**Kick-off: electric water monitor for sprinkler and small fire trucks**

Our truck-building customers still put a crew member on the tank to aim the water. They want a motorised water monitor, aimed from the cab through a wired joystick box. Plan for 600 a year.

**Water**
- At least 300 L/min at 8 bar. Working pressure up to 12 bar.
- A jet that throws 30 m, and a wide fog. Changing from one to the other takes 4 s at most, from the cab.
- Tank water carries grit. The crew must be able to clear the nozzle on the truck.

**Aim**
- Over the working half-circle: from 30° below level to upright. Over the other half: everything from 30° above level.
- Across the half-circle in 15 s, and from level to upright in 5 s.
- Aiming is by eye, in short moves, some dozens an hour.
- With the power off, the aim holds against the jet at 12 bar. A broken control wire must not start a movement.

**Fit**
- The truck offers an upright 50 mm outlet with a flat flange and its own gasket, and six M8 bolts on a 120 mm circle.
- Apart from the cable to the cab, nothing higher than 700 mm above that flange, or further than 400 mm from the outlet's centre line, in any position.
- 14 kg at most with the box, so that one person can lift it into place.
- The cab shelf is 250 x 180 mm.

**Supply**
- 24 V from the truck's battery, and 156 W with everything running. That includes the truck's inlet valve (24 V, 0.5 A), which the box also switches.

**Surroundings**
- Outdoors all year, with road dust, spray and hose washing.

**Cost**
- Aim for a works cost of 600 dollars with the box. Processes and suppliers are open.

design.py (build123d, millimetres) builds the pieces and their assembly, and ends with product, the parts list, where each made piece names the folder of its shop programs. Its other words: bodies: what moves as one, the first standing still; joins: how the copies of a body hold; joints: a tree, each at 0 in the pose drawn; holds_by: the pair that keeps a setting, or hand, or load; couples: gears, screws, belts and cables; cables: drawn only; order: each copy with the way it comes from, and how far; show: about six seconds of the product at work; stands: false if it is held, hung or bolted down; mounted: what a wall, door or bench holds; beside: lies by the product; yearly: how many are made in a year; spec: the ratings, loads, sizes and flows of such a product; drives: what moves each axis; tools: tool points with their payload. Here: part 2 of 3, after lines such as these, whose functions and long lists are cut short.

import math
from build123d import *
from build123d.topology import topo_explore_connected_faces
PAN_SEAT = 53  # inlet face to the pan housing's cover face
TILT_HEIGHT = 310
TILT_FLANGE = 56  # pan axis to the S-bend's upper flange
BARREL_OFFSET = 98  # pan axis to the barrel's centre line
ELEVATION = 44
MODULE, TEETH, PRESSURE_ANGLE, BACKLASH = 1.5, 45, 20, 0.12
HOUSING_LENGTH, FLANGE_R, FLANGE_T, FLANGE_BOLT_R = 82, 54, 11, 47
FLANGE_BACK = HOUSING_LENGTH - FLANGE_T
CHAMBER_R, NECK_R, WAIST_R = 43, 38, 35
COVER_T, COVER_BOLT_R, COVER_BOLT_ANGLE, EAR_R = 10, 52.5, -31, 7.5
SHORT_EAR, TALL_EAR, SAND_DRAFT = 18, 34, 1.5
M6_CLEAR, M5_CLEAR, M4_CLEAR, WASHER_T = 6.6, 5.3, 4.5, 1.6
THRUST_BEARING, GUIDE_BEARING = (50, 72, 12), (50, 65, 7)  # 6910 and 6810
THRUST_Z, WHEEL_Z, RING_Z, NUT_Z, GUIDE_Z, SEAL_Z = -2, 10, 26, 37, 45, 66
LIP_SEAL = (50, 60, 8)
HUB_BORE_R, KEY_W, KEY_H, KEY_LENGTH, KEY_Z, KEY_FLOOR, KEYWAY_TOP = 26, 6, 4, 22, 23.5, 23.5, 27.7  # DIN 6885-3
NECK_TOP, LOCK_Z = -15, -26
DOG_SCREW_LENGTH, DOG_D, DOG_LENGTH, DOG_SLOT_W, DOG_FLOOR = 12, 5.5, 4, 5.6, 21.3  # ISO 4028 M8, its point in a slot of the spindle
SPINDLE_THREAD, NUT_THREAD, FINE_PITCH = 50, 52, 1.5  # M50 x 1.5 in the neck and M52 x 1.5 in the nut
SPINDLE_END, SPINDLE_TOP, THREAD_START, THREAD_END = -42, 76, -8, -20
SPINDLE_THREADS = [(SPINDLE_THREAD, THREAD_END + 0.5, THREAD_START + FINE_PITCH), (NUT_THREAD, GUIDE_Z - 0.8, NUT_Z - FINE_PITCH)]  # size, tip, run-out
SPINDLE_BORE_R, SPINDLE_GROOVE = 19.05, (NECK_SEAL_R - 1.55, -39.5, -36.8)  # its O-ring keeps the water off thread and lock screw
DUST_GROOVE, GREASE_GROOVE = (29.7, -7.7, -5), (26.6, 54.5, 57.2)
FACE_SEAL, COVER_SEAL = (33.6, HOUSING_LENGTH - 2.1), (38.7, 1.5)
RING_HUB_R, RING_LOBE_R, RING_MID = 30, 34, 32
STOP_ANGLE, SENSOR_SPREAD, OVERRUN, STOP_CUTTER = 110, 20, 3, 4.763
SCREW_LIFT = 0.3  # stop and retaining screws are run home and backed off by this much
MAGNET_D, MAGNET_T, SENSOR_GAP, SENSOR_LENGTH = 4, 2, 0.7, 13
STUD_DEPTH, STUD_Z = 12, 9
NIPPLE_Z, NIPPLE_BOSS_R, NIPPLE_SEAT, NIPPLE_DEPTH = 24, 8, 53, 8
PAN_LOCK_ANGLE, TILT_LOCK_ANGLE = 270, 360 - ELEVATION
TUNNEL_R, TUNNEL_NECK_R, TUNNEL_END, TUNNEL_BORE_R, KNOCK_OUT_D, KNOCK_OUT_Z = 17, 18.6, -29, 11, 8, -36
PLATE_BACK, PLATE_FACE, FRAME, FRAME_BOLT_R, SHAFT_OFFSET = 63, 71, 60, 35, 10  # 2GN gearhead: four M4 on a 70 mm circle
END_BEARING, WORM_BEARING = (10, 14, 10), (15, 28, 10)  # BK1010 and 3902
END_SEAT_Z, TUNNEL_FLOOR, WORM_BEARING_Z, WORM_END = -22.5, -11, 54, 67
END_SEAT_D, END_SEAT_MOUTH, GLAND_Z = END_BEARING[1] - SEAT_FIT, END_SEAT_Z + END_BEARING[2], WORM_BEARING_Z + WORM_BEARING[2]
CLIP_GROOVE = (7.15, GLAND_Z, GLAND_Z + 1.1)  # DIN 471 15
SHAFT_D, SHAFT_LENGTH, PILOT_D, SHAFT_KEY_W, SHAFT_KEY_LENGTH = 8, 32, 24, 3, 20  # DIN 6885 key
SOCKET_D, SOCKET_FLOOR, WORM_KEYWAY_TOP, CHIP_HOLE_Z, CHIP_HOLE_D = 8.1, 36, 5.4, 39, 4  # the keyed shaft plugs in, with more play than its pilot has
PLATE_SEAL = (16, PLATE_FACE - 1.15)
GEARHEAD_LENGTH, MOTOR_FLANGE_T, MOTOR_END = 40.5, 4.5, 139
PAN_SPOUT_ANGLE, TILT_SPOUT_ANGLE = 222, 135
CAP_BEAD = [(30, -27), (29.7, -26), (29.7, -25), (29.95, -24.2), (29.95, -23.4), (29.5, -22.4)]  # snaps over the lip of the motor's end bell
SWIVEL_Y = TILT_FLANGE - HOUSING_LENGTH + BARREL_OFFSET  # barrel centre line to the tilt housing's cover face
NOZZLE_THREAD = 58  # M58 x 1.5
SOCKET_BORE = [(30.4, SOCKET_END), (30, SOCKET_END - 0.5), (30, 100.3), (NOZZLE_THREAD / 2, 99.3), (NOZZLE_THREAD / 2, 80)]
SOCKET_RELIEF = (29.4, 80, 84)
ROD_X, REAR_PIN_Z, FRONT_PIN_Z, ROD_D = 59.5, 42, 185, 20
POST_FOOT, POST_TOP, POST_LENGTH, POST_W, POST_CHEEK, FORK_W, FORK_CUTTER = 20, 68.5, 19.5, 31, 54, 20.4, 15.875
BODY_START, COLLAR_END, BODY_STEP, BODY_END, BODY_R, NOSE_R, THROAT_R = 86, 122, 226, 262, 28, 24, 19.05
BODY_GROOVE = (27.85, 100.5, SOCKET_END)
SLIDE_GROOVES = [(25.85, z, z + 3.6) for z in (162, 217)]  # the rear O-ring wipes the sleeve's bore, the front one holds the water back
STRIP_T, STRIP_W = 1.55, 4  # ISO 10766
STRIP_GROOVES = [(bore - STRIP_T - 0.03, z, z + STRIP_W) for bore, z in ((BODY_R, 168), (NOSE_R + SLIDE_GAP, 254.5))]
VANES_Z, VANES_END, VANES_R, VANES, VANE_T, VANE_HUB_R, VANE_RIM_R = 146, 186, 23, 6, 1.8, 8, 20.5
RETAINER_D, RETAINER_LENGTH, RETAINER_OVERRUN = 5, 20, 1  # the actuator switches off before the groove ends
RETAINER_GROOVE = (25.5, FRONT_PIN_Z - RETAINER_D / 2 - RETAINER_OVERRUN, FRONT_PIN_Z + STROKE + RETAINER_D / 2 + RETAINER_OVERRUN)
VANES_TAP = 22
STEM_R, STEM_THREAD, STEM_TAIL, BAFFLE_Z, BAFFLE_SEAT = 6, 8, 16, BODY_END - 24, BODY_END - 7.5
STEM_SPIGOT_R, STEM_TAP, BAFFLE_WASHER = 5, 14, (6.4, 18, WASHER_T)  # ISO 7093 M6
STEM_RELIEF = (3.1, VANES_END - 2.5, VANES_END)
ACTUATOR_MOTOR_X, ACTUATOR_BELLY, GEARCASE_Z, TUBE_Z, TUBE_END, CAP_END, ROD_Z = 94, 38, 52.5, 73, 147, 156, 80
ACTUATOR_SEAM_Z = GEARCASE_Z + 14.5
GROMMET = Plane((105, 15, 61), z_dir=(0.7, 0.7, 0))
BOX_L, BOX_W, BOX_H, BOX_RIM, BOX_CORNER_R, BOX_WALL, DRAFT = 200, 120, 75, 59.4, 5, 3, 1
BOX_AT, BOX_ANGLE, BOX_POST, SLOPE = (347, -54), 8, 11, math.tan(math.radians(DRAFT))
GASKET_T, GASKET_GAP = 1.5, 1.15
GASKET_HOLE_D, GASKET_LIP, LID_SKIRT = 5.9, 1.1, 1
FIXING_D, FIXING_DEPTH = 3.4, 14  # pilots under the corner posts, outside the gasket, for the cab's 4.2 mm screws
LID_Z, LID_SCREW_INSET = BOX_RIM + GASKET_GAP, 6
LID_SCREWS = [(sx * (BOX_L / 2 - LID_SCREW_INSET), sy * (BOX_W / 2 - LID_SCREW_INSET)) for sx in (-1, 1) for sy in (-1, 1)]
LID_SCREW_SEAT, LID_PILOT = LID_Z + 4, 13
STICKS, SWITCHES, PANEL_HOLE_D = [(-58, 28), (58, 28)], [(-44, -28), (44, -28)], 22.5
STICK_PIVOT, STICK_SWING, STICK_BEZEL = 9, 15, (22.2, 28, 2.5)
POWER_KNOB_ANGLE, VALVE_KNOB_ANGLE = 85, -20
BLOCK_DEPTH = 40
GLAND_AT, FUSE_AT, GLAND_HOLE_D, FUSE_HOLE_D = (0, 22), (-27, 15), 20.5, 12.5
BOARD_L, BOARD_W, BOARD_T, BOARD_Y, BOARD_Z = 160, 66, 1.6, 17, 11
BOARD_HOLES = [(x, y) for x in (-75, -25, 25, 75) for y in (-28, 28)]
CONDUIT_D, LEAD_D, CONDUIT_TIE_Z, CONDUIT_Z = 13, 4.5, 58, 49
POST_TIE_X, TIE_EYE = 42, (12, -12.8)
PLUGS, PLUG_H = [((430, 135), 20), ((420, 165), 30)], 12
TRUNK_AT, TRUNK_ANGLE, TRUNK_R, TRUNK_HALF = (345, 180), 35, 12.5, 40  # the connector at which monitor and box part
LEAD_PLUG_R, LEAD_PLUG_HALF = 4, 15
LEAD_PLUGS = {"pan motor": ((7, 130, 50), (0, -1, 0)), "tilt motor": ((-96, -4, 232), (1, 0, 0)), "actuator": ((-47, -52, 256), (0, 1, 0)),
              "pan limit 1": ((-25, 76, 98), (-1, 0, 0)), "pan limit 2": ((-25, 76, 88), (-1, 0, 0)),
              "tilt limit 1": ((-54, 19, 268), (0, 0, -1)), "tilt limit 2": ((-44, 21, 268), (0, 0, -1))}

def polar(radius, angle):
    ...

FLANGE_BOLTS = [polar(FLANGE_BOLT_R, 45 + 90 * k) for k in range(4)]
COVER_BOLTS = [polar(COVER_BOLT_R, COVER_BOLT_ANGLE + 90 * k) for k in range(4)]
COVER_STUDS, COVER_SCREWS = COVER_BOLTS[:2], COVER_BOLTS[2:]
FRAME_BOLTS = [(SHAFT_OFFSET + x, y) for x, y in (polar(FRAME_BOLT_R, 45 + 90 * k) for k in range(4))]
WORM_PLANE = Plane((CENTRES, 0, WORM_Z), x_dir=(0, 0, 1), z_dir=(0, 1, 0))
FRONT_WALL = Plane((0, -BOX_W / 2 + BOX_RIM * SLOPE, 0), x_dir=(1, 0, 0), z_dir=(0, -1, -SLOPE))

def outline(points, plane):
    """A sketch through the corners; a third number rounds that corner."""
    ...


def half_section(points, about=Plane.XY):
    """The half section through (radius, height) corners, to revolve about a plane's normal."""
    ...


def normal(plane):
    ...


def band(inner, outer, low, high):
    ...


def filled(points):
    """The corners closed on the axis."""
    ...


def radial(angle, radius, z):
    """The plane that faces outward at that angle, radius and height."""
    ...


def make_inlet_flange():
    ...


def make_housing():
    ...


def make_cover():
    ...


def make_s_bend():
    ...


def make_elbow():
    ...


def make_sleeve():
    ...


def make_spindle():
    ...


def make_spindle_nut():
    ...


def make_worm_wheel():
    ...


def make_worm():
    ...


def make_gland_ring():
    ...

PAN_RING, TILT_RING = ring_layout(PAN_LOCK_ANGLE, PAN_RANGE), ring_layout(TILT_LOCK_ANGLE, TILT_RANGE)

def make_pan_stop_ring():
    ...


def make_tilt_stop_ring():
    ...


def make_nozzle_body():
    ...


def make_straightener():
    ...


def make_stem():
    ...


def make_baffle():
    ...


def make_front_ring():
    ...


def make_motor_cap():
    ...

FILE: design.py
# ================================================================ control box: a stock enclosure, which its supplier drills, and the board
def box_sketch(z, inset):
    with BuildSketch(Plane.XY.offset(z)) as sketch:
        RectangleRounded(BOX_L - 2 * inset, BOX_W - 2 * inset, BOX_CORNER_R - inset)
    return sketch.sketch


def room_sketch(z, inset):
    """The inside of the box, round its four corner posts."""
    x, y, post_x, post_y = (size - inset for size in (BOX_L / 2 - BOX_WALL, BOX_W / 2 - BOX_WALL, BOX_L / 2 - BOX_POST, BOX_W / 2 - BOX_POST))
    quarter = [(x, post_y, 1), (post_x, post_y, BOX_POST - LID_SCREW_INSET + inset), (post_x, y, 1)]
    half = quarter + [(-u, v, r) for u, v, r in quarter[::-1]]
    return outline(half + [(-u, -v, r) for u, v, r in half], Plane.XY.offset(z))


def make_box():
    with BuildPart() as box:
        extrude(box_sketch(BOX_RIM, 0), -BOX_RIM, taper=DRAFT)
        loft([room_sketch(BOX_RIM, 0), room_sketch(BOX_WALL, (BOX_RIM - BOX_WALL) * SLOPE)], ruled=True, mode=Mode.SUBTRACT)
        fillet(box.edges().filter_by_position(Axis.Z, BOX_WALL - 0.1, BOX_WALL + 0.1), 0.8)
        with Locations(*LID_SCREWS):
            Hole(FIXING_D / 2, FIXING_DEPTH)
        with Locations(*[(x, y, BOX_RIM) for x, y in LID_SCREWS]):
            Cone(1.3, 1.45, LID_PILOT, align=(Align.CENTER, Align.CENTER, Align.MAX), mode=Mode.SUBTRACT)
        with Locations(*[(x, y + BOARD_Y, BOX_WALL) for x, y in BOARD_HOLES]):
            Cone(3.2, 3, BOARD_Z - BOX_WALL, align=(Align.CENTER, Align.CENTER, Align.MIN))
        with Locations(*[(x, y + BOARD_Y, BOARD_Z) for x, y in BOARD_HOLES]):
            Hole(1.15, BOARD_Z - BOX_WALL + 0.8)
        for place, d in ((GLAND_AT, GLAND_HOLE_D), (FUSE_AT, FUSE_HOLE_D)):
            with Locations(FRONT_WALL), Locations(place):
                Hole(d / 2, BOX_WALL + 1)
    return box.part


def make_lid():
    with BuildPart() as lid:
        extrude(box_sketch(BOX_RIM, 0), BOX_H - BOX_RIM, taper=DRAFT)
        fillet(lid.edges().group_by(Axis.Z)[-1], 1.2)
        extrude(box_sketch(BOX_RIM, LID_SKIRT), GASKET_GAP, mode=Mode.SUBTRACT)
        loft([room_sketch(LID_Z, 0), room_sketch(BOX_H - BOX_WALL, (BOX_H - BOX_WALL - LID_Z) * SLOPE)], ruled=True, mode=Mode.SUBTRACT)
        fillet(lid.edges().filter_by_position(Axis.Z, BOX_H - BOX_WALL - 0.1, BOX_H - BOX_WALL + 0.1), 0.8)
        with Locations(*[(x, y, BOX_RIM) for x, y in LID_SCREWS]):
            Cylinder(GASKET_HOLE_D / 2 - 0.1, GASKET_GAP, align=(Align.CENTER, Align.CENTER, Align.MIN))  # stops that limit the gasket's squeeze
            Hole(1.9, 10)
        with Locations(*[(x, y, LID_SCREW_SEAT) for x, y in LID_SCREWS]):
            Cone(3.5, 3.7, BOX_H - LID_SCREW_SEAT, align=(Align.CENTER, Align.CENTER, Align.MIN), mode=Mode.SUBTRACT)
        with Locations(*[(x, y, BOX_H) for x, y in STICKS + SWITCHES]):
            Hole(PANEL_HOLE_D / 2, BOX_WALL + 0.5)
    return lid.part


def make_gasket():
    with BuildPart() as gasket:
        extrude(box_sketch(0, LID_SKIRT + 0.3), GASKET_T)
        extrude(room_sketch(0, GASKET_LIP), GASKET_T, mode=Mode.SUBTRACT)
        with Locations(*LID_SCREWS):
            Hole(GASKET_HOLE_D / 2, GASKET_T)
    return gasket.part


def make_driver_board():
    with BuildPart() as board:
        Box(BOARD_L, BOARD_W, BOARD_T, align=(Align.CENTER, Align.CENTER, Align.MIN))
        with Locations(*BOARD_HOLES):
            Hole(1.6, BOARD_T)
    return board.part


# ================================================================ bought units
def make_gearhead():
    with BuildPart() as head:
        with BuildSketch():
            with Locations((SHAFT_OFFSET, 0)):
                RectangleRounded(FRAME, FRAME, 4)
            with Locations(*FRAME_BOLTS):
                Circle(M4_CLEAR / 2, mode=Mode.SUBTRACT)
        extrude(amount=GEARHEAD_LENGTH)
        revolve(half_section(band(0, PILOT_D / 2 - 0.02, -3, 0)), Axis.Z)
        Hole(SHAFT_D / 2 + 0.02, 12)
    return head.part


def make_motor_flange():
    with BuildPart() as flange:
        with BuildSketch(Plane.XY.offset(GEARHEAD_LENGTH)):
            with Locations((SHAFT_OFFSET, 0)):
                RectangleRounded(FRAME, FRAME, 4)
            with Locations(*FRAME_BOLTS):
                Circle(M4_CLEAR / 2, mode=Mode.SUBTRACT)
        extrude(amount=MOTOR_FLANGE_T)
        with Locations((SHAFT_OFFSET, 0, GEARHEAD_LENGTH + MOTOR_FLANGE_T)):
            Cylinder(FRAME / 2 - 0.05, 3, align=(Align.CENTER, Align.CENTER, Align.MIN))
    return flange.part


def make_motor():
    with BuildPart() as motor:
        lip = [(r - 0.01, MOTOR_END + 1 + z) for r, z in CAP_BEAD]
        revolve(half_section(filled([(lip[0][0], GEARHEAD_LENGTH + MOTOR_FLANGE_T + 3), *lip, (FRAME / 2 - 0.8, MOTOR_END, 4)])), Axis.Z)
    return motor.part


def make_output_shaft():
    with BuildPart() as shaft:
        revolve(half_section(filled([(3.5, -SHAFT_LENGTH), (SHAFT_D / 2 - 0.01, 0.5 - SHAFT_LENGTH), (SHAFT_D / 2 - 0.01, 12)])), Axis.Z)
        with BuildSketch(radial(0, WORM_KEYWAY_TOP - 0.2, 2 + SHAFT_KEY_LENGTH / 2 - SHAFT_LENGTH)):
            SlotOverall(SHAFT_KEY_LENGTH, SHAFT_KEY_W - 0.02)
        extrude(amount=-SHAFT_KEY_W)
    return shaft.part


def pear_sketch(z, x, radius, belly, lift=0):
    """The actuator's section: round on top, flat underneath."""
    with BuildSketch(Plane.XY.offset(z)) as sketch:
        with Locations((x, 0)):
            Circle(radius)
        Polygon((ACTUATOR_BELLY + lift, -belly), (ROD_X - 4, 0.5 - radius), (x, 0.5 - radius), (x, radius - 0.5), (ROD_X - 4, radius - 0.5), (ACTUATOR_BELLY + lift, belly), align=None)
        fillet(sketch.vertices().group_by(Axis.X)[0], 3)
    return sketch.sketch


def make_actuator_case():
    with BuildPart() as case:
        extrude(pear_sketch(GEARCASE_Z, ACTUATOR_MOTOR_X, 20, 12), ACTUATOR_SEAM_Z - GEARCASE_Z)
        extrude(pear_sketch(ACTUATOR_SEAM_Z, ACTUATOR_MOTOR_X, 18, 10, 1.5), 1)
        extrude(pear_sketch(ACTUATOR_SEAM_Z + 1, ACTUATOR_MOTOR_X, 20, 12), TUBE_Z - ACTUATOR_SEAM_Z - 1)
        extrude(pear_sketch(TUBE_Z, ROD_X, 15, 11), TUBE_END - TUBE_Z)
        with BuildSketch(Plane.XY.offset(TUBE_Z)):
            with GridLocations(0, 30, 1, 2), Locations((73, 0)):
                Circle(4)
        extrude(amount=11)
        with BuildSketch(Plane.XY.offset(GEARCASE_Z)):
            with GridLocations(0, 33, 1, 2), Locations((55, 0)):
                Circle(4)
        extrude(amount=4, mode=Mode.SUBTRACT)
        with Locations(*[(55, y, GEARCASE_Z + 2.5) for y in (-16, 16)]):
            Cylinder(2.8, 3)
        with BuildSketch(Plane.XY.offset(GEARCASE_Z)):
            with Locations((ROD_X, 0)):
                Circle(ROD_D / 2)
        extrude(amount=REAR_PIN_Z - 8 - GEARCASE_Z)
        with Locations(GROMMET):
            Cylinder(4.5, 10)
        with Locations(Plane((ROD_X, 0, REAR_PIN_Z), z_dir=(0, 1, 0))):
            Hole(M5_CLEAR / 2, ROD_D)
        with Locations((ROD_X, 0, TUBE_END)):
            Hole(ROD_D / 2 + 0.1, TUBE_END - ROD_Z)
    return case.part


def make_actuator_gasket():
    with BuildPart() as gasket:
        extrude(pear_sketch(ACTUATOR_SEAM_Z, ACTUATOR_MOTOR_X, 20, 12), 1)
        extrude(pear_sketch(ACTUATOR_SEAM_Z, ACTUATOR_MOTOR_X, 18, 10, 1.5), 1, mode=Mode.SUBTRACT)
    return gasket.part


def make_actuator_cap():
    with BuildPart() as cap:
        extrude(pear_sketch(TUBE_END, ROD_X, 15, 11), CAP_END - TUBE_END)
        with Locations((ROD_X, 0, CAP_END)):
            Hole(ROD_D / 2 + 0.05, CAP_END - TUBE_END)
    return cap.part


def make_actuator_motor():
    with BuildPart() as motor:
        revolve(half_section([(0, TUBE_Z), (18.5, TUBE_Z), (18.5, 77), (19, 77.5), (19, 146, 1.5), (6, 146), (5.5, 148.5), (0, 148.5)]), Axis.Z)
        for seam_z in (80, 142.5):
            revolve(half_section(band(18.3, 20, seam_z, seam_z + 1)), Axis.Z, mode=Mode.SUBTRACT)
        with Locations((0, 0, 146)), PolarLocations(14, 2):
            Cylinder(2.4, 3)
    return motor.part


def make_actuator_rod():
    with BuildPart() as rod:
        revolve(half_section(filled([(ROD_D / 2, ROD_Z), (ROD_D / 2, FRONT_PIN_Z + 8), (ROD_D / 2 - 1, FRONT_PIN_Z + 9)])), Axis.Z)
        with Locations(Plane((0, 0, FRONT_PIN_Z), z_dir=(0, 1, 0))):
            Hole(M5_CLEAR / 2, ROD_D)
    return rod.part


def make_joystick_head():
    with BuildPart() as head:
        revolve(half_section([(0, -12), (11, -12), (11, STICK_BEZEL[2]), (13.5, STICK_BEZEL[2]), (13.5, 13), (0, 13)]), Axis.Z)
        with Locations((0, 0, STICK_PIVOT)):
            Sphere(12.5, arc_size1=0, align=(Align.CENTER, Align.CENTER, Align.MIN))
    return head.part


def make_joystick_lever():
    folds = [p for k in range(5) for p in ((13.3 - 0.3 * k * k, 9 + 3.8 * k), (13.1 - 0.3 * k * (k + 1), 11.4 + 3.8 * k), (11.6 - 0.3 * k * (k + 1), 12.1 + 3.8 * k))]
    with BuildPart() as lever:
        revolve(half_section(filled([*folds, (4.5, 32), (8, 38), (8, 59, 1)])), Axis.Z)
        Sphere(12.55, mode=Mode.SUBTRACT)
    return lever.part


def make_switch_bezel():
    with BuildPart() as bezel:
        revolve(half_section([(0, -12), (11, -12), (11, 0), (14.8, 0), (14.8, 11, 1.5), (11, 11), (11, 4), (0, 4)]), Axis.Z)
    return bezel.part


def switch_knob(tail):
    with BuildPart() as knob:
        revolve(half_section(band(0, 10.9, 4, 12)), Axis.Z)
        with BuildSketch(Plane.XY.offset(12)):
            Polygon((-11, -3), (0, -5), (tail, -3), (tail, 3), (0, 5), (-11, 3), align=None)
        extrude(amount=12)
        fillet(knob.edges().group_by(Axis.Z)[-1], 1.2)
    return knob.part


def make_power_knob():
    return switch_knob(11)


def make_valve_knob():
    return switch_knob(24)


def make_contact_block():
    with BuildPart() as block:
        Cylinder(14, 10, align=(Align.CENTER, Align.CENTER, Align.MAX))
        with Locations((0, 0, -10)):
            Box(40, 30, BLOCK_DEPTH - 10, align=(Align.CENTER, Align.CENTER, Align.MAX))
        Hole(11, 10)
    return block.part


def make_fuse_holder():
    with BuildPart() as holder:
        revolve(half_section(filled([(5, -26), (5, -12), (6, -12), (6, 0), (7.8, 0), (7.8, 3), (5.8, 3.5), (5.2, 13, 1)])), Axis.Z)
        with Locations((0, 0, 9)), PolarLocations(5.7, 10):
            Cylinder(0.7, 9, mode=Mode.SUBTRACT)
    return holder.part


def make_conduit_gland():
    with BuildPart() as gland:
        revolve(half_section([(6.7, -11), (10, -11), (10, 0), (13, 0), (13, 3), (10.2, 4), (10.2, 19), (11.3, 19.5), (11.3, 27, 1), (6.7, 27)]), Axis.Z)
        with BuildSketch(Plane.XY.offset(3)):
            RegularPolygon(12.6, 6)
            Circle(8, mode=Mode.SUBTRACT)
        extrude(amount=5)
    return gland.part


def make_grease_nipple():
    with BuildPart() as nipple:
        revolve(half_section(filled([(3, -5.5), (3, 3), (2, 5), (2, 6.5), (3.2, 8, 1.5), (2, 11)])), Axis.Z)
        with BuildSketch():
            RegularPolygon(3.5, 6, major_radius=False)
        extrude(amount=3)
    return nipple.part


def make_reed_sensor():
    with BuildPart() as sensor:
        revolve(half_section(filled([(2.5, 0), (2.5, SENSOR_LENGTH - 1), (1.8, SENSOR_LENGTH)])), Axis.Z)
    return sensor.part


def make_lip_seal():
    inner, outer, height = LIP_SEAL[0] / 2, LIP_SEAL[1] / 2, LIP_SEAL[2]
    with BuildPart() as seal:
        revolve(half_section([(inner + 0.2, 0), (outer, 0), (outer, 4), (outer + 0.3, height - 1), (outer - 1.2, height), (outer - 2, 3.5), (inner + 2, 3.5),
                              (inner + 1.2, height), (inner - 0.5, height - 1), (inner + 0.2, 4)]), Axis.Z)
    return seal.part


def make_key():
    with BuildPart() as key:
        with BuildSketch():
            SlotOverall(KEY_LENGTH - 0.1, KEY_W - 0.02)
        extrude(amount=KEY_H)
    return key.part


def make_circlip():
    with BuildPart() as clip:
        with BuildSketch():
            with Locations((-0.5, 0)):
                Circle(CLIP_GROOVE[0] + 1.7)
            with Locations((CLIP_GROOVE[0] + 1.6, 0)), GridLocations(0, 4.4, 1, 2):
                Circle(1.8)
                Circle(0.85, mode=Mode.SUBTRACT)
            Circle(CLIP_GROOVE[0], mode=Mode.SUBTRACT)
            Rectangle(12, 1.2, align=(Align.MIN, Align.CENTER), mode=Mode.SUBTRACT)
        extrude(amount=1)
    return clip.part


def make_dog_screw():
    with BuildPart() as screw:
        add(set_screw(8, DOG_SCREW_LENGTH))
        revolve(half_section(band(DOG_D / 2, 5, -DOG_SCREW_LENGTH, DOG_LENGTH - DOG_SCREW_LENGTH)), Axis.Z, mode=Mode.SUBTRACT)
    return screw.part


def make_end_bearing():
    # cup, cage and needles as one solid
    bore, outside, width = END_BEARING[0] / 2 + 0.015, END_BEARING[1] / 2, END_BEARING[2]
    with BuildPart() as cup:
        revolve(half_section([(0, 0), (outside - 0.8, 0), (outside, 0.8), (outside, width, 0.5), (bore + 0.3, width), (bore, width - 0.6), (bore, 1), (0, 1)]), Axis.Z)
    return cup.part


def guide_strip(root, low, high):
    with BuildPart() as strip:
        revolve(half_section(band(root, root + STRIP_T, low + 0.05, high - 0.05)), Axis.Z, 356)
    return strip.part


def connector_socket(radius, half):
    """The half of an in-line connector that lies below z = 0, with a keyed mouth."""
    with BuildPart() as socket:
        revolve(half_section(filled([(0.65 * radius, -half), (0.9 * radius, -0.55 * half), (0.9 * radius, 0)])), Axis.Z)
        extrude(connector_key(radius), -0.35 * half, mode=Mode.SUBTRACT)
    return socket.part


def connector_plug(radius, half):
    with BuildPart() as plug:
        revolve(half_section(filled([(radius, 0), (radius, 0.3 * half), (0.9 * radius, 0.3 * half), (0.9 * radius, 0.55 * half), (0.65 * radius, half)])), Axis.Z)
        extrude(connector_key(radius - 0.1), -0.33 * half)
    return plug.part


def connector_key(radius):
    with BuildSketch() as sketch:
        Circle(0.7 * radius)
        with Locations((radius, 0)):
            Rectangle(radius, radius, mode=Mode.SUBTRACT)
    return sketch.sketch


def make_post_tie():
    with BuildPart() as tie:
        with BuildSketch():
            RectangleRounded(POST_W + 4.1, POST_LENGTH + 1.3, 3.6)
            with Locations(TIE_EYE):
                Circle(LEAD_D / 2 + 1.1)
            with Locations((TIE_EYE[0], TIE_EYE[1] - LEAD_D / 2 - 2.5)):
                Rectangle(4, 4)
            RectangleRounded(POST_W + 2.1, POST_LENGTH - 0.7, 2.6, mode=Mode.SUBTRACT)
            with Locations(TIE_EYE):
                Circle(LEAD_D / 2 + 0.1, mode=Mode.SUBTRACT)
        extrude(amount=1.25, both=True)
    return tie.part


def make_conduit_tie():
    """Two loops: one round the worm tunnel, one round the conduit's end."""
    with BuildPart() as tie:
        revolve(half_section(band(TUNNEL_NECK_R, TUNNEL_NECK_R + 1, -1.25, 1.25)), Axis.Z)
        with Locations((0, TUNNEL_NECK_R + 4.2, -1)):
            Box(4, 8, 2.5)
        loop = Plane((0, TUNNEL_R + 7, CONDUIT_Z - CONDUIT_TIE_Z), x_dir=(1, 0, 0), z_dir=(0, 1, 0))
        revolve(half_section(band(CONDUIT_D / 2 + 0.1, CONDUIT_D / 2 + 1.1, 0, 2.5), loop), normal(loop))
    return tie.part


def keyed_plug(key_y):
    with BuildPart() as plug:
        Box(40, 18, PLUG_H, align=(Align.MIN, Align.CENTER, Align.MIN))
        fillet(plug.edges().filter_by(Axis.X), 4)
        with Locations((28, key_y, PLUG_H + 1)):
            Box(16, 4, 2)
        with Locations(Plane((40, 0, PLUG_H / 2), z_dir=(1, 0, 0))), GridLocations(0, 7, 1, 2):
            Hole(2.2, 14)
    return plug.part


def make_battery_plug():
    return keyed_plug(-3)


def make_valve_plug():
    return keyed_plug(3)


# ================================================================ standard parts
def inner_ring(bore, outside, width):
    with BuildPart() as ring:
        revolve(half_section([(bore / 2, 0, 0.5), (bore / 2 + 0.1625 * (outside - bore), 0), (bore / 2 + 0.1625 * (outside - bore), width), (bore / 2, width, 0.5)]), Axis.Z)
    return ring.part


def outer_ring(bore, outside, width):
    # with the balls and seals as one solid
    inner, shield = bore / 2 + 0.1625 * (outside - bore) + 0.02, outside / 2 - 0.1625 * (outside - bore)
    with BuildPart() as ring:
        revolve(half_section([(inner, 0.3), (shield, 0.3), (shield, 0), (outside / 2, 0, 0.5), (outside / 2, width, 0.5), (shield, width), (shield, width - 0.3), (inner, width - 0.3)]), Axis.Z)
    return ring.part


def o_ring(bore, cord):
    with BuildPart() as ring:
        Torus((bore + cord) / 2, cord / 2)
    return ring.part


def shank(d, length):
    return [(0, -length), (d * 0.4, -length), (d / 2, d * 0.1 - length), (d / 2, 0)]


def cap_screw(d, length, head, key):
    with BuildPart() as screw:
        revolve(half_section([*shank(d, length), (head / 2, 0), (head / 2, d * 0.9), (head / 2 - 0.5, d), (0, d)]), Axis.Z)
        with BuildSketch(Plane.XY.offset(d)):
            RegularPolygon(key / 2, 6, major_radius=False)
        extrude(amount=-0.55 * d, mode=Mode.SUBTRACT)
    return screw.part


def pan_screw(d, length, head, height):
    with BuildPart() as screw:
        revolve(half_section([*shank(d, length), (head / 2, 0), (head / 2, height, height / 2), (0, height)]), Axis.Z)
        with BuildSketch(Plane.XY.offset(height)):
            Rectangle(head * 0.55, d / 4)
            Rectangle(d / 4, head * 0.55)
        extrude(amount=-0.55 * height, mode=Mode.SUBTRACT)
    return screw.part


def button_screw(d, length, head, height, key):
    with BuildPart() as screw:
        revolve(half_section([*shank(d, length), (head / 2, 0), (head / 2, height, height * 0.8), (0, height)]), Axis.Z)
        with BuildSketch(Plane.XY.offset(height)):
            RegularPolygon(key / 2, 6, major_radius=False)
        extrude(amount=-0.63 * height, mode=Mode.SUBTRACT)
    return screw.part


def set_screw(d, length):
    with BuildPart() as screw:
        revolve(half_section([*shank(d, length), (0, 0)]), Axis.Z)
        with BuildSketch():
            RegularPolygon(d / 4, 6, major_radius=False)
        extrude(amount=-0.39 * length, mode=Mode.SUBTRACT)
    return screw.part


def stud(d, length):
    with BuildPart() as rod:
        revolve(half_section([*shank(d, length), (0, 0)]), Axis.Z)
    return rod.part


def hex_nut(d, flats, height):
    with BuildPart() as nut:
        with BuildSketch():
            RegularPolygon(flats / 2, 6, major_radius=False)
        extrude(amount=height)
        revolve(half_section([(d / 2, 0), (flats / 2, 0), (flats * 0.6, height * 0.15), (flats * 0.6, height * 0.85), (flats / 2, height), (d / 2, height)]), Axis.Z, mode=Mode.INTERSECT)
    return nut.part

def lock_nut(d, flats, hexagon, height):
    with BuildPart() as nut:
        add(hex_nut(d, flats, hexagon))
        revolve(half_section([(d / 2, hexagon), (flats / 2 - 0.2, hexagon), (flats * 0.4, height), (d / 2, height)]), Axis.Z)
    return nut.part


def washer(bore, outside, thickness):
    with BuildPart() as disc:
        revolve(half_section(band(bore / 2, outside / 2, 0, thickness)), Axis.Z)
    return disc.part


def spring_washer(bore, outside, thickness):
    with BuildPart() as disc:
        revolve(half_section(band(bore / 2, outside / 2, 0, thickness)), Axis.Z, 350)
    return disc.part


# ================================================================ places
PAN = Location((0, 0, PAN_SEAT))
TILT = Plane((0, TILT_FLANGE - HOUSING_LENGTH, TILT_HEIGHT), x_dir=(0, 0, -1), z_dir=(0, 1, 0)).location
BEND = Location((0, 0, PAN_SEAT + HOUSING_LENGTH))
BARREL = Plane((0, -BARREL_OFFSET, TILT_HEIGHT), x_dir=(-polar(1, ELEVATION)[1], 0, polar(1, ELEVATION)[0]), z_dir=(polar(1, ELEVATION)[0], 0, polar(1, ELEVATION)[1])).location
BOX = Location((*BOX_AT, 0), (0, 0, BOX_ANGLE))
WALL = BOX * FRONT_WALL.location
FLIP = Rot(180, 0, 0)
HOUSINGS = [PAN, TILT]
SPINDLES = [PAN * Rot(0, 0, PAN_LOCK_ANGLE), TILT * Rot(0, 0, TILT_LOCK_ANGLE)]
TUNNELS = [at * WORM_PLANE.location for at in HOUSINGS]
WORMS = [at * Rot(0, 0, 270 - TEETH * angle) for at, angle in zip(TUNNELS, (PAN_LOCK_ANGLE, TILT_LOCK_ANGLE))]  # each turned into mesh
GEARHEADS = [at * Pos(0, 0, PLATE_FACE) for at in TUNNELS]
CAPS = [at * Pos(SHAFT_OFFSET, 0, MOTOR_END + 1) * Rot(0, 0, angle) for at, angle in zip(GEARHEADS, (PAN_SPOUT_ANGLE, TILT_SPOUT_ANGLE))]
SENSORS = [at * radial(STOP_ANGLE + side * SENSOR_SPREAD, RING_LOBE_R + SENSOR_GAP, RING_MID).location for at in HOUSINGS for side in (-1, 1)]
MAGNETS = [at * radial(angle, RING_LOBE_R - MAGNET_T - 0.1, RING_MID).location for at, ring in zip(SPINDLES, (PAN_RING, TILT_RING)) for angle in ring[2]]
PINS = [BARREL * Plane((ROD_X, 0, z), z_dir=(0, -1, 0)).location for z in (REAR_PIN_Z, FRONT_PIN_Z)]
PANEL = [BOX * Pos(x, y, BOX_H) for x, y in STICKS + SWITCHES]
PLUG_PLACES = [Location((x, y, 0), (0, 0, angle)) for (x, y), angle in PLUGS]
TRUNK = Plane((*TRUNK_AT, TRUNK_R), x_dir=(0, 0, 1), z_dir=(*polar(1, TRUNK_ANGLE), 0)).location
LEAD_PLACES = {name: Plane(middle, z_dir=direction).location for name, (middle, direction) in LEAD_PLUGS.items()}

if __name__ == "__main__":
    housing, cover, spindle, wheel, worm = make_housing(), make_cover(), make_spindle(), make_worm_wheel(), make_worm()
    thrust_inner, thrust_outer, guide_inner, guide_outer = inner_ring(*THRUST_BEARING), outer_ring(*THRUST_BEARING), inner_ring(*GUIDE_BEARING), outer_ring(*GUIDE_BEARING)
    worm_inner, worm_outer, end_bearing, spindle_nut = inner_ring(*WORM_BEARING), outer_ring(*WORM_BEARING), make_end_bearing(), make_spindle_nut()
    gearhead, motor_flange, motor, shaft, cap = make_gearhead(), make_motor_flange(), make_motor(), make_output_shaft(), make_motor_cap()
    gland_ring, clip, key, seal, nipple, sensor = make_gland_ring(), make_circlip(), make_key(), make_lip_seal(), make_grease_nipple(), make_reed_sensor()
    m6x35, m6x10, m5x40, m4x60 = cap_screw(6, 35, 10, 5), cap_screw(6, 10, 10, 5), cap_screw(5, 40, 8.5, 4), pan_screw(4, 60, 8, 3.1)
    m6_nut, m5_nut, m4_nut, m5_thin_nut = hex_nut(6, 10, 5.2), lock_nut(5, 8, 4.7, 6.2), lock_nut(4, 7, 3.2, 5), hex_nut(5, 8, 2.7)
    m6_washer, m6_spring_washer, m6_stud = washer(6.4, 12, WASHER_T), spring_washer(6.1, 11.8, WASHER_T), stud(6, 26)
    dog_screw, magnet, stick_bezel = make_dog_screw(), washer(0, MAGNET_D, MAGNET_T), washer(*STICK_BEZEL)
    spindle_ring, dust_ring, flange_ring, slide_ring = o_ring(42, 2), o_ring(55.5, 2), o_ring(60, 2.65), o_ring(51.5, 2.65)
    grease_ring, cover_ring, plate_ring = o_ring(49.5, 2), o_ring(72, 2), o_ring(28, 1.5)
    lead_socket, lead_plug = connector_socket(LEAD_PLUG_R, LEAD_PLUG_HALF), connector_plug(LEAD_PLUG_R, LEAD_PLUG_HALF)
    lid_screw, board_screw, block = pan_screw(3.5, 16, 6.6, 2.9), pan_screw(2.9, 9.5, 5.5, 2.4), make_contact_block()
    stick_head, stick_lever, bezel = make_joystick_head(), make_joystick_lever(), make_switch_bezel()
    assembly = Compound(children=[
        Location() * make_inlet_flange(),  # Inlet flange-1
        BEND * make_s_bend(),  # S-bend-1
        BARREL * make_elbow(),  # Elbow-1
        *[at * housing for at in HOUSINGS],  # Gear housing
        *[at * cover for at in HOUSINGS],  # Housing cover
        *[at * spindle for at in SPINDLES],  # Spindle
        *[at * spindle_nut for at in SPINDLES],  # Spindle nut
        *[at * wheel for at in SPINDLES],  # Worm wheel
        *[at * radial(0, KEY_FLOOR, KEY_Z).location * key for at in SPINDLES],  # Key
        SPINDLES[0] * make_pan_stop_ring(),  # Pan stop ring-1
        SPINDLES[1] * make_tilt_stop_ring(),  # Tilt stop ring-1
        *[at * magnet for at in MAGNETS],  # Magnet
        *[at * sensor for at in SENSORS],  # Reed sensor
        *[at * Pos(0, 0, CHAMBER_R - RING_LOBE_R - SENSOR_GAP) * m5_thin_nut for at in SENSORS],  # Sensor nut
        *[at * radial(STOP_ANGLE, RING_HUB_R + SCREW_LIFT + DOG_SCREW_LENGTH, RING_MID).location * dog_screw for at in HOUSINGS],  # Stop screw
        *[at * radial(0, DOG_FLOOR + DOG_SCREW_LENGTH, LOCK_Z).location * dog_screw for at in SPINDLES],  # Lock screw
        *[at * Pos(0, 0, THRUST_Z) * thrust_inner for at in HOUSINGS],  # Thrust bearing inner ring
        *[at * Pos(0, 0, THRUST_Z) * thrust_outer for at in HOUSINGS],  # Thrust bearing outer ring
        *[at * Pos(0, 0, GUIDE_Z) * guide_inner for at in HOUSINGS],  # Guide bearing inner ring
        *[at * Pos(0, 0, GUIDE_Z) * guide_outer for at in HOUSINGS],  # Guide bearing outer ring
        *[at * Pos(0, 0, SEAL_Z) * seal for at in HOUSINGS],  # Lip seal
        *[at * Pos(0, 0, sum(SPINDLE_GROOVE[1:]) / 2) * spindle_ring for at in HOUSINGS],  # Spindle O-ring
        *[at * Pos(0, 0, sum(DUST_GROOVE[1:]) / 2) * dust_ring for at in HOUSINGS],  # Dust ring
        *[at * Pos(0, 0, (FACE_SEAL[1] + HOUSING_LENGTH) / 2) * flange_ring for at in HOUSINGS],  # Flange O-ring
        *[at * Pos(0, 0, sum(GREASE_GROOVE[1:]) / 2) * grease_ring for at in HOUSINGS],  # Grease ring
        *[at * Pos(0, 0, COVER_SEAL[1] / 2) * cover_ring for at in HOUSINGS],  # Cover O-ring
        *[at * Pos(0, 0, (PLATE_SEAL[1] + PLATE_FACE) / 2) * plate_ring for at in TUNNELS],  # Gearhead O-ring
        *[at * radial(180, NIPPLE_SEAT, NIPPLE_Z).location * nipple for at in HOUSINGS],  # Grease nipple
        *[at * worm for at in WORMS],  # Worm
        *[at * Pos(0, 0, GLAND_Z) * clip for at in WORMS],  # Circlip
        *[at * Pos(0, 0, WORM_BEARING_Z) * worm_inner for at in TUNNELS],  # Worm bearing inner ring
        *[at * Pos(0, 0, WORM_BEARING_Z) * worm_outer for at in TUNNELS],  # Worm bearing outer ring
        *[at * Pos(0, 0, END_SEAT_Z) * end_bearing for at in TUNNELS],  # End bearing
        *[at * gland_ring for at in TUNNELS],  # Gland ring
        GEARHEADS[0] * gearhead,  # Pan gearhead-1
        GEARHEADS[0] * motor_flange,  # Pan motor flange-1
        GEARHEADS[0] * Pos(SHAFT_OFFSET, 0, 0) * motor,  # Pan motor-1
        WORMS[0] * Pos(0, 0, PLATE_FACE) * shaft,  # Pan output shaft-1
        GEARHEADS[1] * gearhead,  # Gearhead-1
        GEARHEADS[1] * motor_flange,  # Motor flange-1
        GEARHEADS[1] * Pos(SHAFT_OFFSET, 0, 0) * motor,  # Motor-1
        WORMS[1] * Pos(0, 0, PLATE_FACE) * shaft,  # Output shaft-1
        *[at * cap for at in CAPS],  # Motor cap
        *[at * Pos(x, y, GEARHEAD_LENGTH + MOTOR_FLANGE_T) * m4x60 for at in GEARHEADS for x, y in FRAME_BOLTS],  # Motor screw
        *[at * Pos(x, y, PLATE_BACK) * FLIP * m4_nut for at in TUNNELS for x, y in FRAME_BOLTS],  # Motor nut
        *[at * Pos(x, y, SHORT_EAR) * m6x35 for at in HOUSINGS for x, y in COVER_SCREWS],  # Cover screw
        *[at * Pos(x, y, STUD_Z) * m6_stud for at in HOUSINGS for x, y in COVER_STUDS],  # Cover stud
        *[at * Pos(x, y, -COVER_T) * FLIP * m6_spring_washer for at in HOUSINGS for x, y in COVER_BOLTS],  # Cover spring washer
        *[at * Pos(x, y, -COVER_T - WASHER_T) * FLIP * m6_nut for at in HOUSINGS for x, y in COVER_BOLTS],  # Cover nut
        *[at * Pos(*COVER_STUDS[0], TALL_EAR) * m6x10 for at in HOUSINGS],  # Ear screw
        *[at * Pos(x, y, HOUSING_LENGTH + FLANGE_T) * m6x35 for at in HOUSINGS for x, y in FLANGE_BOLTS],  # Flange screw
        *[at * Pos(x, y, FLANGE_BACK) * FLIP * m6_washer for at in HOUSINGS for x, y in FLANGE_BOLTS],  # Flange washer
        *[at * Pos(x, y, FLANGE_BACK - WASHER_T) * FLIP * m6_spring_washer for at in HOUSINGS for x, y in FLANGE_BOLTS],  # Flange spring washer
        *[at * Pos(x, y, FLANGE_BACK - 2 * WASHER_T) * FLIP * m6_nut for at in HOUSINGS for x, y in FLANGE_BOLTS],  # Flange nut
        BARREL * make_nozzle_body(),  # Nozzle body-1
        BARREL * Pos(0, 0, sum(BODY_GROOVE[1:]) / 2) * o_ring(55, 2.65),  # Nozzle O-ring-1
        *[BARREL * Pos(0, 0, (low + high) / 2) * slide_ring for _, low, high in SLIDE_GROOVES],  # Sleeve O-ring
        BARREL * guide_strip(*STRIP_GROOVES[0]),  # Rear guide strip-1
        BARREL * guide_strip(*STRIP_GROOVES[1]),  # Front guide strip-1
        BARREL * make_straightener(),  # Straightener-1
        BARREL * make_stem(),  # Stem-1
        BARREL * make_baffle(),  # Baffle-1
        BARREL * Pos(0, 0, BAFFLE_SEAT) * washer(*BAFFLE_WASHER),  # Baffle washer-1
        BARREL * Pos(0, 0, BAFFLE_SEAT + WASHER_T) * button_screw(6, 12, 10.5, 3.3, 4),  # Baffle screw-1
        BARREL * make_sleeve(),  # Pattern sleeve-1
        BARREL * make_front_ring(),  # Front ring-1
        BARREL * radial(0, RETAINER_GROOVE[0] + SCREW_LIFT + RETAINER_LENGTH, FRONT_PIN_Z).location * set_screw(RETAINER_D, RETAINER_LENGTH),  # Retaining screw-1
        BARREL * make_actuator_case(),  # Actuator case-1
        BARREL * make_actuator_gasket(),  # Actuator gasket-1
        BARREL * make_actuator_cap(),  # Actuator cap-1
        BARREL * Pos(ACTUATOR_MOTOR_X, 0, 0) * make_actuator_motor(),  # Actuator motor-1
        BARREL * Pos(ROD_X, 0, 0) * make_actuator_rod(),  # Actuator rod-1
        *[at * Pos(0, 0, POST_W / 2) * m5x40 for at in PINS],  # Actuator bolt
        *[at * Pos(0, 0, -POST_W / 2) * FLIP * m5_nut for at in PINS],  # Actuator nut
        BOX * make_box(),  # Control box-1
        BOX * Pos(0, 0, BOX_RIM - (GASKET_T - GASKET_GAP) / 2) * make_gasket(),  # Lid gasket-1
        BOX * make_lid(),  # Lid-1
        *[BOX * Pos(x, y, LID_SCREW_SEAT) * lid_screw for x, y in LID_SCREWS],  # Lid screw
        BOX * Pos(0, BOARD_Y, BOARD_Z) * make_driver_board(),  # Driver board-1
        *[BOX * Pos(x, y + BOARD_Y, BOARD_Z + BOARD_T) * board_screw for x, y in BOARD_HOLES],  # Board screw
        *[at * stick_bezel for at in PANEL[:2]],  # Joystick bezel
        PANEL[0] * stick_head,  # Aim joystick head-1
        PANEL[0] * Pos(0, 0, STICK_PIVOT) * stick_lever,  # Aim joystick lever-1
        PANEL[1] * stick_head,  # Spray joystick head-1
        PANEL[1] * Pos(0, 0, STICK_PIVOT) * stick_lever,  # Spray joystick lever-1
        PANEL[2] * bezel,  # Power switch bezel-1
        PANEL[2] * Rot(0, 0, POWER_KNOB_ANGLE) * make_power_knob(),  # Power switch knob-1
        PANEL[3] * bezel,  # Valve switch bezel-1
        PANEL[3] * Rot(0, 0, VALVE_KNOB_ANGLE) * make_valve_knob(),  # Valve switch knob-1
        *[at * Pos(0, 0, -BOX_WALL) * block for at in PANEL],  # Contact block
        BARREL * Plane((POST_TIE_X, 0, REAR_PIN_Z), x_dir=(0, 1, 0), z_dir=(1, 0, 0)).location * make_post_tie(),  # Post tie-1
        TUNNELS[1] * Pos(0, 0, CONDUIT_TIE_Z) * make_conduit_tie(),  # Conduit tie-1
        PLUG_PLACES[0] * make_battery_plug(),  # Battery plug-1
        PLUG_PLACES[1] * make_valve_plug(),  # Valve plug-1
        TRUNK * connector_socket(TRUNK_R, TRUNK_HALF),  # Harness socket-1
        TRUNK * connector_plug(TRUNK_R, TRUNK_HALF),  # Harness plug-1
        *[at * FLIP * lead_socket for at in LEAD_PLACES.values()],  # Lead socket
        *[at * FLIP * lead_plug for at in LEAD_PLACES.values()],  # Lead plug
        WALL * Pos(*FUSE_AT) * make_fuse_holder(),  # Fuse holder-1
        WALL * Pos(*FUSE_AT, -BOX_WALL) * FLIP * hex_nut(12, 15, 3),  # Fuse holder nut-1
        WALL * Pos(*GLAND_AT) * make_conduit_gland(),  # Conduit gland-1
        WALL * Pos(*GLAND_AT, -BOX_WALL) * FLIP * hex_nut(20, 24, 5),  # Gland nut-1
    ])


# ================================================================ product
def point(at, *xyz):
    return [round(v, 2) for v in (at * Pos(*xyz)).position]


def way(at, *xyz):
    return [round(v, 4) for v in ((at * Pos(*xyz)).position - at.position).normalized()]


def copies(name, *numbers):
    return [f"{name}-{n}" for n in numbers]


def share(name, k, each):
    """The copies of a piece that belong to swivel k, which has that many."""
    return copies(name, *range((k - 1) * each + 1, k * each + 1))


def thread(male, d, pitch, start, end):
    return {"male": male, "d": d, "pitch": pitch, "from": list(start), "to": list(end)}


def made(folder, material, finish, **more):
    return {"folder": folder, "material": material, "finish": finish, **more}


def bought(name, finish=None, **more):
    return {"bought": name, **({"finish": finish} if finish else {}), **more}


PAINT, CASTING, STEEL = "#c4c4b6 paint", "aluminium A356", "stainless steel"
GEARMOTOR = "brushed DC gear motor 24 V 30 W 2800 rpm, 60 mm frame, with 2GN 15:1 spur gearhead and keyed shaft"
PAN_GEARMOTOR = "brushed DC gear motor 24 V 40 W 2800 rpm, 60 mm frame, with 2GN 25:1 spur gearhead and keyed shaft"
ENCLOSURE, WORM_THRUST = "stock IP65 ABS enclosure 200x120x75", "sealed double-row angular contact ball bearing 3902 15x28x10"
TRUNK_CONNECTOR, LEAD_CONNECTOR = "keyed IP68 in-line connector, twelve poles, 24 V 5 A", "keyed IP67 in-line connector, two poles, 24 V 5 A"
DOG_SCREW, DOG_THREAD = "dog point set screw ISO 4028 M8 x 12", [thread(True, 8, 1.25, (0, 0, 0), (0, 0, DOG_LENGTH - DOG_SCREW_LENGTH))]
ACTUATOR = "linear actuator 24 V 25 mm stroke 500 N 8 mm/s, self-locking, with end switches"
AIM_STICK, SPRAY_STICK = "four-way joystick head 22 mm with boot, spring return", "two-way joystick head 22 mm with boot, spring return"
POWER_SWITCH, VALVE_SWITCH = "rotary selector switch head 22 mm, red, latching", "rotary selector switch head 22 mm, green, long lever, latching"
PANEL_THREAD = [thread(True, 22, 1, (0, 0, 0), (0, 0, -12))]  # IEC 60947-5-1 22 mm mounting

PIECES = {
    "Inlet flange": made("inlet_flange", CASTING, PAINT, threads=[thread(False, SPINDLE_THREAD, FINE_PITCH, (0, 0, PAN_SEAT + THREAD_START), (0, 0, PAN_SEAT + THREAD_END))]),
    "S-bend": made("s_bend", CASTING, PAINT),
    "Elbow": made("elbow", CASTING, PAINT, threads=[thread(False, SPINDLE_THREAD, FINE_PITCH, (0, -SWIVEL_Y - THREAD_START, 0), (0, -SWIVEL_Y - THREAD_END, 0)),
                                                   thread(False, NOZZLE_THREAD, FINE_PITCH, (0, 0, SOCKET_BORE[2][1]), (0, 0, SOCKET_RELIEF[2]))]),
    "Gear housing": made("gear_housing", CASTING, PAINT, threads=[thread(False, 6, 1, (x, y, 0), (x, y, depth)) for (x, y), depth in zip(COVER_STUDS, (TALL_EAR, STUD_DEPTH))]),
    "Housing cover": made("housing_cover", CASTING, PAINT),
    "Spindle": made("spindle", "stainless steel 304", STEEL, threads=[thread(True, d, FINE_PITCH, (0, 0, tip), (0, 0, end)) for d, tip, end in SPINDLE_THREADS]),
    "Spindle nut": made("spindle_nut", "steel C45", "blackened steel", threads=[thread(False, NUT_THREAD, FINE_PITCH, (0, 0, NUT_Z), (0, 0, GUIDE_Z))]),
    "Worm wheel": made("worm_wheel", "phosphor bronze", "bronze"),
    "Worm": made("worm", "case-hardening steel 16MnCr5", "steel"),
    "Gland ring": made("gland_ring", "aluminium 6061-T6", "aluminium"),
    "Pan stop ring": made("pan_stop_ring", "aluminium 6061-T6", "aluminium"),
    "Tilt stop ring": made("tilt_stop_ring", "aluminium 6061-T6", "aluminium"),
    "Motor cap": made("motor_cap", "HDPE", "#e9e5dc plastic"),
    "Nozzle body": made("nozzle_body", "aluminium 6061-T6", "#2b2b2c anodised aluminium", threads=[thread(True, NOZZLE_THREAD, FINE_PITCH, (0, 0, BODY_START), (0, 0, BODY_GROOVE[1]))]),
    "Straightener": made("straightener", "aluminium 6063-T6", "aluminium", threads=[thread(False, STEM_THREAD, 1.25, (0, 0, VANES_END), (0, 0, VANES_END - VANES_TAP))]),
    "Stem": made("stem", "stainless steel 303", STEEL, threads=[thread(True, STEM_THREAD, 1.25, (0, 0, VANES_END - STEM_TAIL), (0, 0, STEM_RELIEF[1])),
                                                               thread(False, 6, 1, (0, 0, BAFFLE_SEAT), (0, 0, BAFFLE_SEAT - STEM_TAP))]),
    "Baffle": made("baffle", "acetal (POM)", "#ded7b2 plastic"),
    "Pattern sleeve": made("pattern_sleeve", CASTING, PAINT),
    "Front ring": made("front_ring", "rubber EPDM", "black rubber"),
    "Driver board": made("driver_board", "FR4", "green"),
    "Control box": bought(f"{ENCLOSURE}, its base, supplied drilled", "#b0b3b2 plastic", material="ABS", grams=190),
    "Lid": bought(f"{ENCLOSURE}, its lid, supplied drilled", "#b0b3b2 plastic", material="ABS", grams=95),
    "Lid gasket": bought(f"{ENCLOSURE}, its gasket", "#6a6c6b rubber", material="rubber EPDM", grams=3),
    "Pan gearhead": bought(PAN_GEARMOTOR, "#50545c paint", material="aluminium", grams=330),
    "Pan motor flange": bought(PAN_GEARMOTOR, "aluminium", material="aluminium", grams=70),
    "Pan motor": bought(PAN_GEARMOTOR, "#50545c paint", material="steel", grams=900),
    "Pan output shaft": bought(PAN_GEARMOTOR, "steel", material="steel", grams=17),
    "Gearhead": bought(GEARMOTOR, "#50545c paint", material="aluminium", grams=300),
    "Motor flange": bought(GEARMOTOR, "aluminium", material="aluminium", grams=70),
    "Motor": bought(GEARMOTOR, "#50545c paint", material="steel", grams=850),
    "Output shaft": bought(GEARMOTOR, "steel", material="steel", grams=17),
    "Actuator case": bought(ACTUATOR, "#a9abb2 paint", material="aluminium", grams=380),
    "Actuator gasket": bought(ACTUATOR, "black rubber", material="rubber NBR", grams=0.5),
    "Actuator cap": bought(ACTUATOR, "black plastic", material="PA6", grams=8),
    "Actuator motor": bought(ACTUATOR, "zinc steel", material="steel", grams=300),
    "Actuator rod": bought(ACTUATOR, "aluminium", material="aluminium", grams=70),
    "Thrust bearing inner ring": bought("stainless ball bearing 6910 50x72x12", STEEL, material=STEEL, grams=50),
    "Thrust bearing outer ring": bought("stainless ball bearing 6910 50x72x12", STEEL, material=STEEL, grams=82),
    "Guide bearing inner ring": bought("stainless ball bearing 6810 50x65x7", STEEL, material=STEEL, grams=20),
    "Guide bearing outer ring": bought("stainless ball bearing 6810 50x65x7", STEEL, material=STEEL, grams=32),
    "Worm bearing inner ring": bought(WORM_THRUST, "steel", material="steel", grams=8),
    "Worm bearing outer ring": bought(WORM_THRUST, "steel", material="steel", grams=15),
    "End bearing": bought("closed-end drawn cup needle roller bearing BK1010 10x14x10", "steel", material="steel", grams=4.3),  # it shuts the hole by which it is driven out
    "Lip seal": bought("rotary pressure lip seal 50x60x8 FKM, 25 bar", "#5a3a2a rubber", material="rubber FKM", grams=10),
    "Spindle O-ring": bought("ORING 42x2", material="rubber NBR"),
    "Grease ring": bought("ORING 49.5x2", material="rubber NBR"),
    "Cover O-ring": bought("ORING 72x2", material="rubber NBR"),
    "Gearhead O-ring": bought("ORING 28x1.5", material="rubber NBR"),
    "Dust ring": bought("ORING 55.5x2", material="rubber NBR"),
    "Flange O-ring": bought("ORING 60x2.65", material="rubber NBR"),
    "Nozzle O-ring": bought("ORING 55x2.65", material="rubber NBR"),
    "Sleeve O-ring": bought("ORING 51.5x2.65", material="rubber NBR"),
    "Rear guide strip": bought("PTFE guide strip 4 x 1.55, cut for a 56 mm bore", "#6b5a3c plastic", material="PTFE", grams=3, flexible=True),
    "Front guide strip": bought("PTFE guide strip 4 x 1.55, cut for a 48.4 mm bore", "#6b5a3c plastic", material="PTFE", grams=2.6, flexible=True),
    "Key": bought("parallel key DIN 6885-3 6x4x22", "steel", material="steel", grams=4),
    "Circlip": bought("circlip DIN 471 15 x 1", "blackened steel", material="spring steel", grams=0.7, flexible=True),
    "Magnet": bought("MAGNET 4x2"),
    "Reed sensor": bought("reed limit switch M5, normally closed, 24 V 0.25 A", "brass", material="brass", grams=2, threads=[thread(True, 5, 0.8, (0, 0, 0), (0, 0, SENSOR_LENGTH - 1))]),
    "Sensor nut": bought("ISO4035 M5", PAINT, material=STEEL),
    "Grease nipple": bought("grease nipple DIN 71412 A M6", PAINT, material="steel", grams=3, threads=[thread(True, 6, 1, (0, 0, 0), (0, 0, -5.5))]),
    "Stop screw": bought(DOG_SCREW, PAINT, material=STEEL, grams=3, threads=DOG_THREAD),
    "Lock screw": bought(DOG_SCREW, "#303030 paint", material=STEEL, grams=3, threads=DOG_THREAD),
    "Retaining screw": bought("ISO4026 M5x20", STEEL),
    "Baffle screw": bought("ISO7380 M6x12", STEEL),
    "Baffle washer": bought("large washer ISO 7093 M6", STEEL, material=STEEL, grams=2.8),
    "Motor screw": bought("pan head gearhead screw M4 x 60", "zinc steel", material="steel", grams=7, threads=[thread(True, 4, 0.7, (0, 0, -60), (0, 0, -35))]),
    "Motor nut": bought("ISO10511 M4", "zinc steel"),
    "Cover screw": bought("ISO4762 M6x35", PAINT, material=STEEL),
    "Cover stud": bought("ROD M6x26", PAINT, material=STEEL),
    "Cover spring washer": bought("spring lock washer DIN 127 M6", PAINT, material=STEEL, grams=0.8),
    "Cover nut": bought("ISO4032 M6", PAINT, material=STEEL),
    "Ear screw": bought("ISO4762 M6x10", PAINT, material=STEEL),  # closes the stud's hole in the tall ear
    "Flange screw": bought("ISO4762 M6x35", PAINT, material=STEEL),
    "Flange washer": bought("ISO7089 M6", PAINT, material=STEEL),
    "Flange spring washer": bought("spring lock washer DIN 127 M6", PAINT, material=STEEL, grams=0.8),
    "Flange nut": bought("ISO4032 M6", PAINT, material=STEEL),
    "Actuator bolt": bought("ISO4762 M5x40", STEEL),
    "Actuator nut": bought("ISO7040 M5", STEEL),
    "Lid screw": bought("TAPPING 3.5x16", STEEL),
    "Board screw": bought("TAPPING 2.9x9.5"),
    "Joystick bezel": bought("bezel ring for a 22 mm panel head", "chrome", material="aluminium", grams=1.5),
    "Aim joystick head": bought(AIM_STICK, "black rubber", material="PA6", grams=25, threads=PANEL_THREAD),
    "Aim joystick lever": bought(AIM_STICK, "black rubber", material="PA6", grams=15),
    "Spray joystick head": bought(SPRAY_STICK, "#77756e plastic", material="PA6", grams=25, threads=PANEL_THREAD),
    "Spray joystick lever": bought(SPRAY_STICK, "#77756e plastic", material="PA6", grams=15),
    "Power switch bezel": bought(POWER_SWITCH, "chrome", material="zinc", grams=20, threads=PANEL_THREAD),
    "Power switch knob": bought(POWER_SWITCH, "#9c1020 plastic", material="PC", grams=5),
    "Valve switch bezel": bought(VALVE_SWITCH, "chrome", material="zinc", grams=20, threads=PANEL_THREAD),
    "Valve switch knob": bought(VALVE_SWITCH, "#1d7a66 plastic", material="PC", grams=6),
    "Contact block": bought("switch contact block 24 V 10 A with screw terminals and 22 mm mounting collar", "black plastic", material="PA6", grams=35,
                            threads=[thread(False, 22, 1, (0, 0, 0), (0, 0, -10))]),
    "Fuse holder": bought("panel fuse holder 5x20 with fuse 10 A", "black plastic", material="PA6", grams=8, threads=[thread(True, 12, 1, (0, 0, 0), (0, 0, -12))]),
    "Fuse holder nut": bought("lock nut M12x1", "black plastic", material="PA6", grams=1, threads=[thread(False, 12, 1, (0, 0, 0), (0, 0, 3))]),
    "Conduit gland": bought("cable gland M20x1.5 for 13 mm corrugated conduit", "black plastic", material="PA6", grams=10, threads=[thread(True, 20, 1.5, (0, 0, 0), (0, 0, -11))]),
    "Post tie": bought("cable tie 2.5 x 150 with eye", "black plastic", material="PA6", grams=0.4, flexible=True),
    "Conduit tie": bought("double loop cable tie 2.5 x 200", "black plastic", material="PA6", grams=0.6, flexible=True),
    "Battery plug": bought("waterproof DC power plug, two poles, 24 V 15 A, key A", "black plastic", material="PA6", grams=10),
    "Valve plug": bought("waterproof plug, two poles, 24 V 15 A, key B", "black plastic", material="PA6", grams=10),
    "Harness socket": bought(TRUNK_CONNECTOR, "black plastic", material="PA6", grams=18),
    "Harness plug": bought(TRUNK_CONNECTOR, "black plastic", material="PA6", grams=20),
    "Lead socket": bought(LEAD_CONNECTOR, "black plastic", material="PA6", grams=1.5),
    "Lead plug": bought(LEAD_CONNECTOR, "black plastic", material="PA6", grams=1.5),
    "Gland nut": bought("lock nut M20x1.5", "black plastic", material="PA6", grams=2, threads=[thread(False, 20, 1.5, (0, 0, 0), (0, 0, 5))]),
}


GEARMOTORS = [["Pan gearhead-1", "Pan motor flange-1", "Pan motor-1", "Pan output shaft-1"], ["Gearhead-1", "Motor flange-1", "Motor-1", "Output shaft-1"]]
LEAD_PAIRS = [[f"Lead socket-{n}", f"Lead plug-{n}"] for n in range(1, len(LEAD_PLUGS) + 1)]
ACTUATOR_PARTS = ["Actuator case-1", "Actuator gasket-1", "Actuator cap-1", "Actuator motor-1"]


def on_spindle(k):
    """What is fast to the spindle of swivel k."""
    return [*(f"{name}-{k}" for name in ("Spindle", "Spindle nut", "Worm wheel", "Key", "Lock screw", "Spindle O-ring", "Thrust bearing inner ring", "Guide bearing inner ring")),
            ("Pan stop ring-1", "Tilt stop ring-1")[k - 1], *share("Magnet", k, 2)]


def on_housing(k):
    """What is fast to the housing of swivel k."""
    singles = ("Gear housing", "Housing cover", "Stop screw", "Thrust bearing outer ring", "Guide bearing outer ring", "Lip seal", "Grease ring", "Dust ring", "Cover O-ring",
               "Flange O-ring", "Gearhead O-ring", "Grease nipple", "Worm bearing outer ring", "End bearing", "Gland ring", "Motor cap", "Ear screw")
    several = {"Reed sensor": 2, "Sensor nut": 2, "Motor screw": 4, "Motor nut": 4, "Cover screw": 2, "Cover stud": 2, "Cover spring washer": 4, "Cover nut": 4,
               "Flange screw": 4, "Flange washer": 4, "Flange spring washer": 4, "Flange nut": 4}
    return [f"{name}-{k}" for name in singles] + [copy for name, each in several.items() for copy in share(name, k, each)] + GEARMOTORS[k - 1][:3]


def on_worm(k):
    return [*(f"{name}-{k}" for name in ("Worm", "Circlip", "Worm bearing inner ring")), GEARMOTORS[k - 1][3]]


def swivel_joins(k):
    presses = [("Thrust bearing inner ring", "Spindle"), ("Guide bearing outer ring", "Gear housing"), ("Worm bearing inner ring", "Worm"), ("End bearing", "Gear housing"),
               ("Lip seal", "Gear housing")]
    # "glue" on a thread is medium thread locker, which seals it and which a key undoes. The reed sensors, the cap's rim and its lead get sealant
    locked = [(f"Lock screw-{k}", ("Inlet flange-1", "Elbow-1")[k - 1]), (f"Spindle nut-{k}", f"Spindle-{k}"),
              *((screw, f"Gear housing-{k}") for screw in (f"Stop screw-{k}", *share("Cover stud", k, 2)))]
    return [*([f"{a}-{k}", f"{b}-{k}", "press"] for a, b in presses), [f"Circlip-{k}", f"Worm-{k}", "snap"], [f"Motor cap-{k}", GEARMOTORS[k - 1][2], "snap"],
            *([a, b, "glue"] for a, b in locked), *([magnet, ("Pan stop ring-1", "Tilt stop ring-1")[k - 1], "glue"] for magnet in share("Magnet", k, 2))]


def put(names, frame, direction, travel, **more):
    return {"put": [names] if isinstance(names, str) else names, "from": way(frame, *direction), "travel": travel, **more}


def moves(at, *steps):
    """Straight moves given in a piece's own frame."""
    return [[round(v, 3) for v in (at * Pos(*step)).position - at.position] for step in steps]


def sideways(names, at, places, lift):
    """Fasteners that come in from the side of a swivel, then go along its axis."""
    return [{"put": [name], "path": moves(at, (0, 0, lift), (math.copysign(56, x), math.copysign(20, y), 0))} for name, (x, y) in zip(names, places)]


UP, DOWN, OUT = (0, 0, 1), (0, 0, -1), (1, 0, 0)
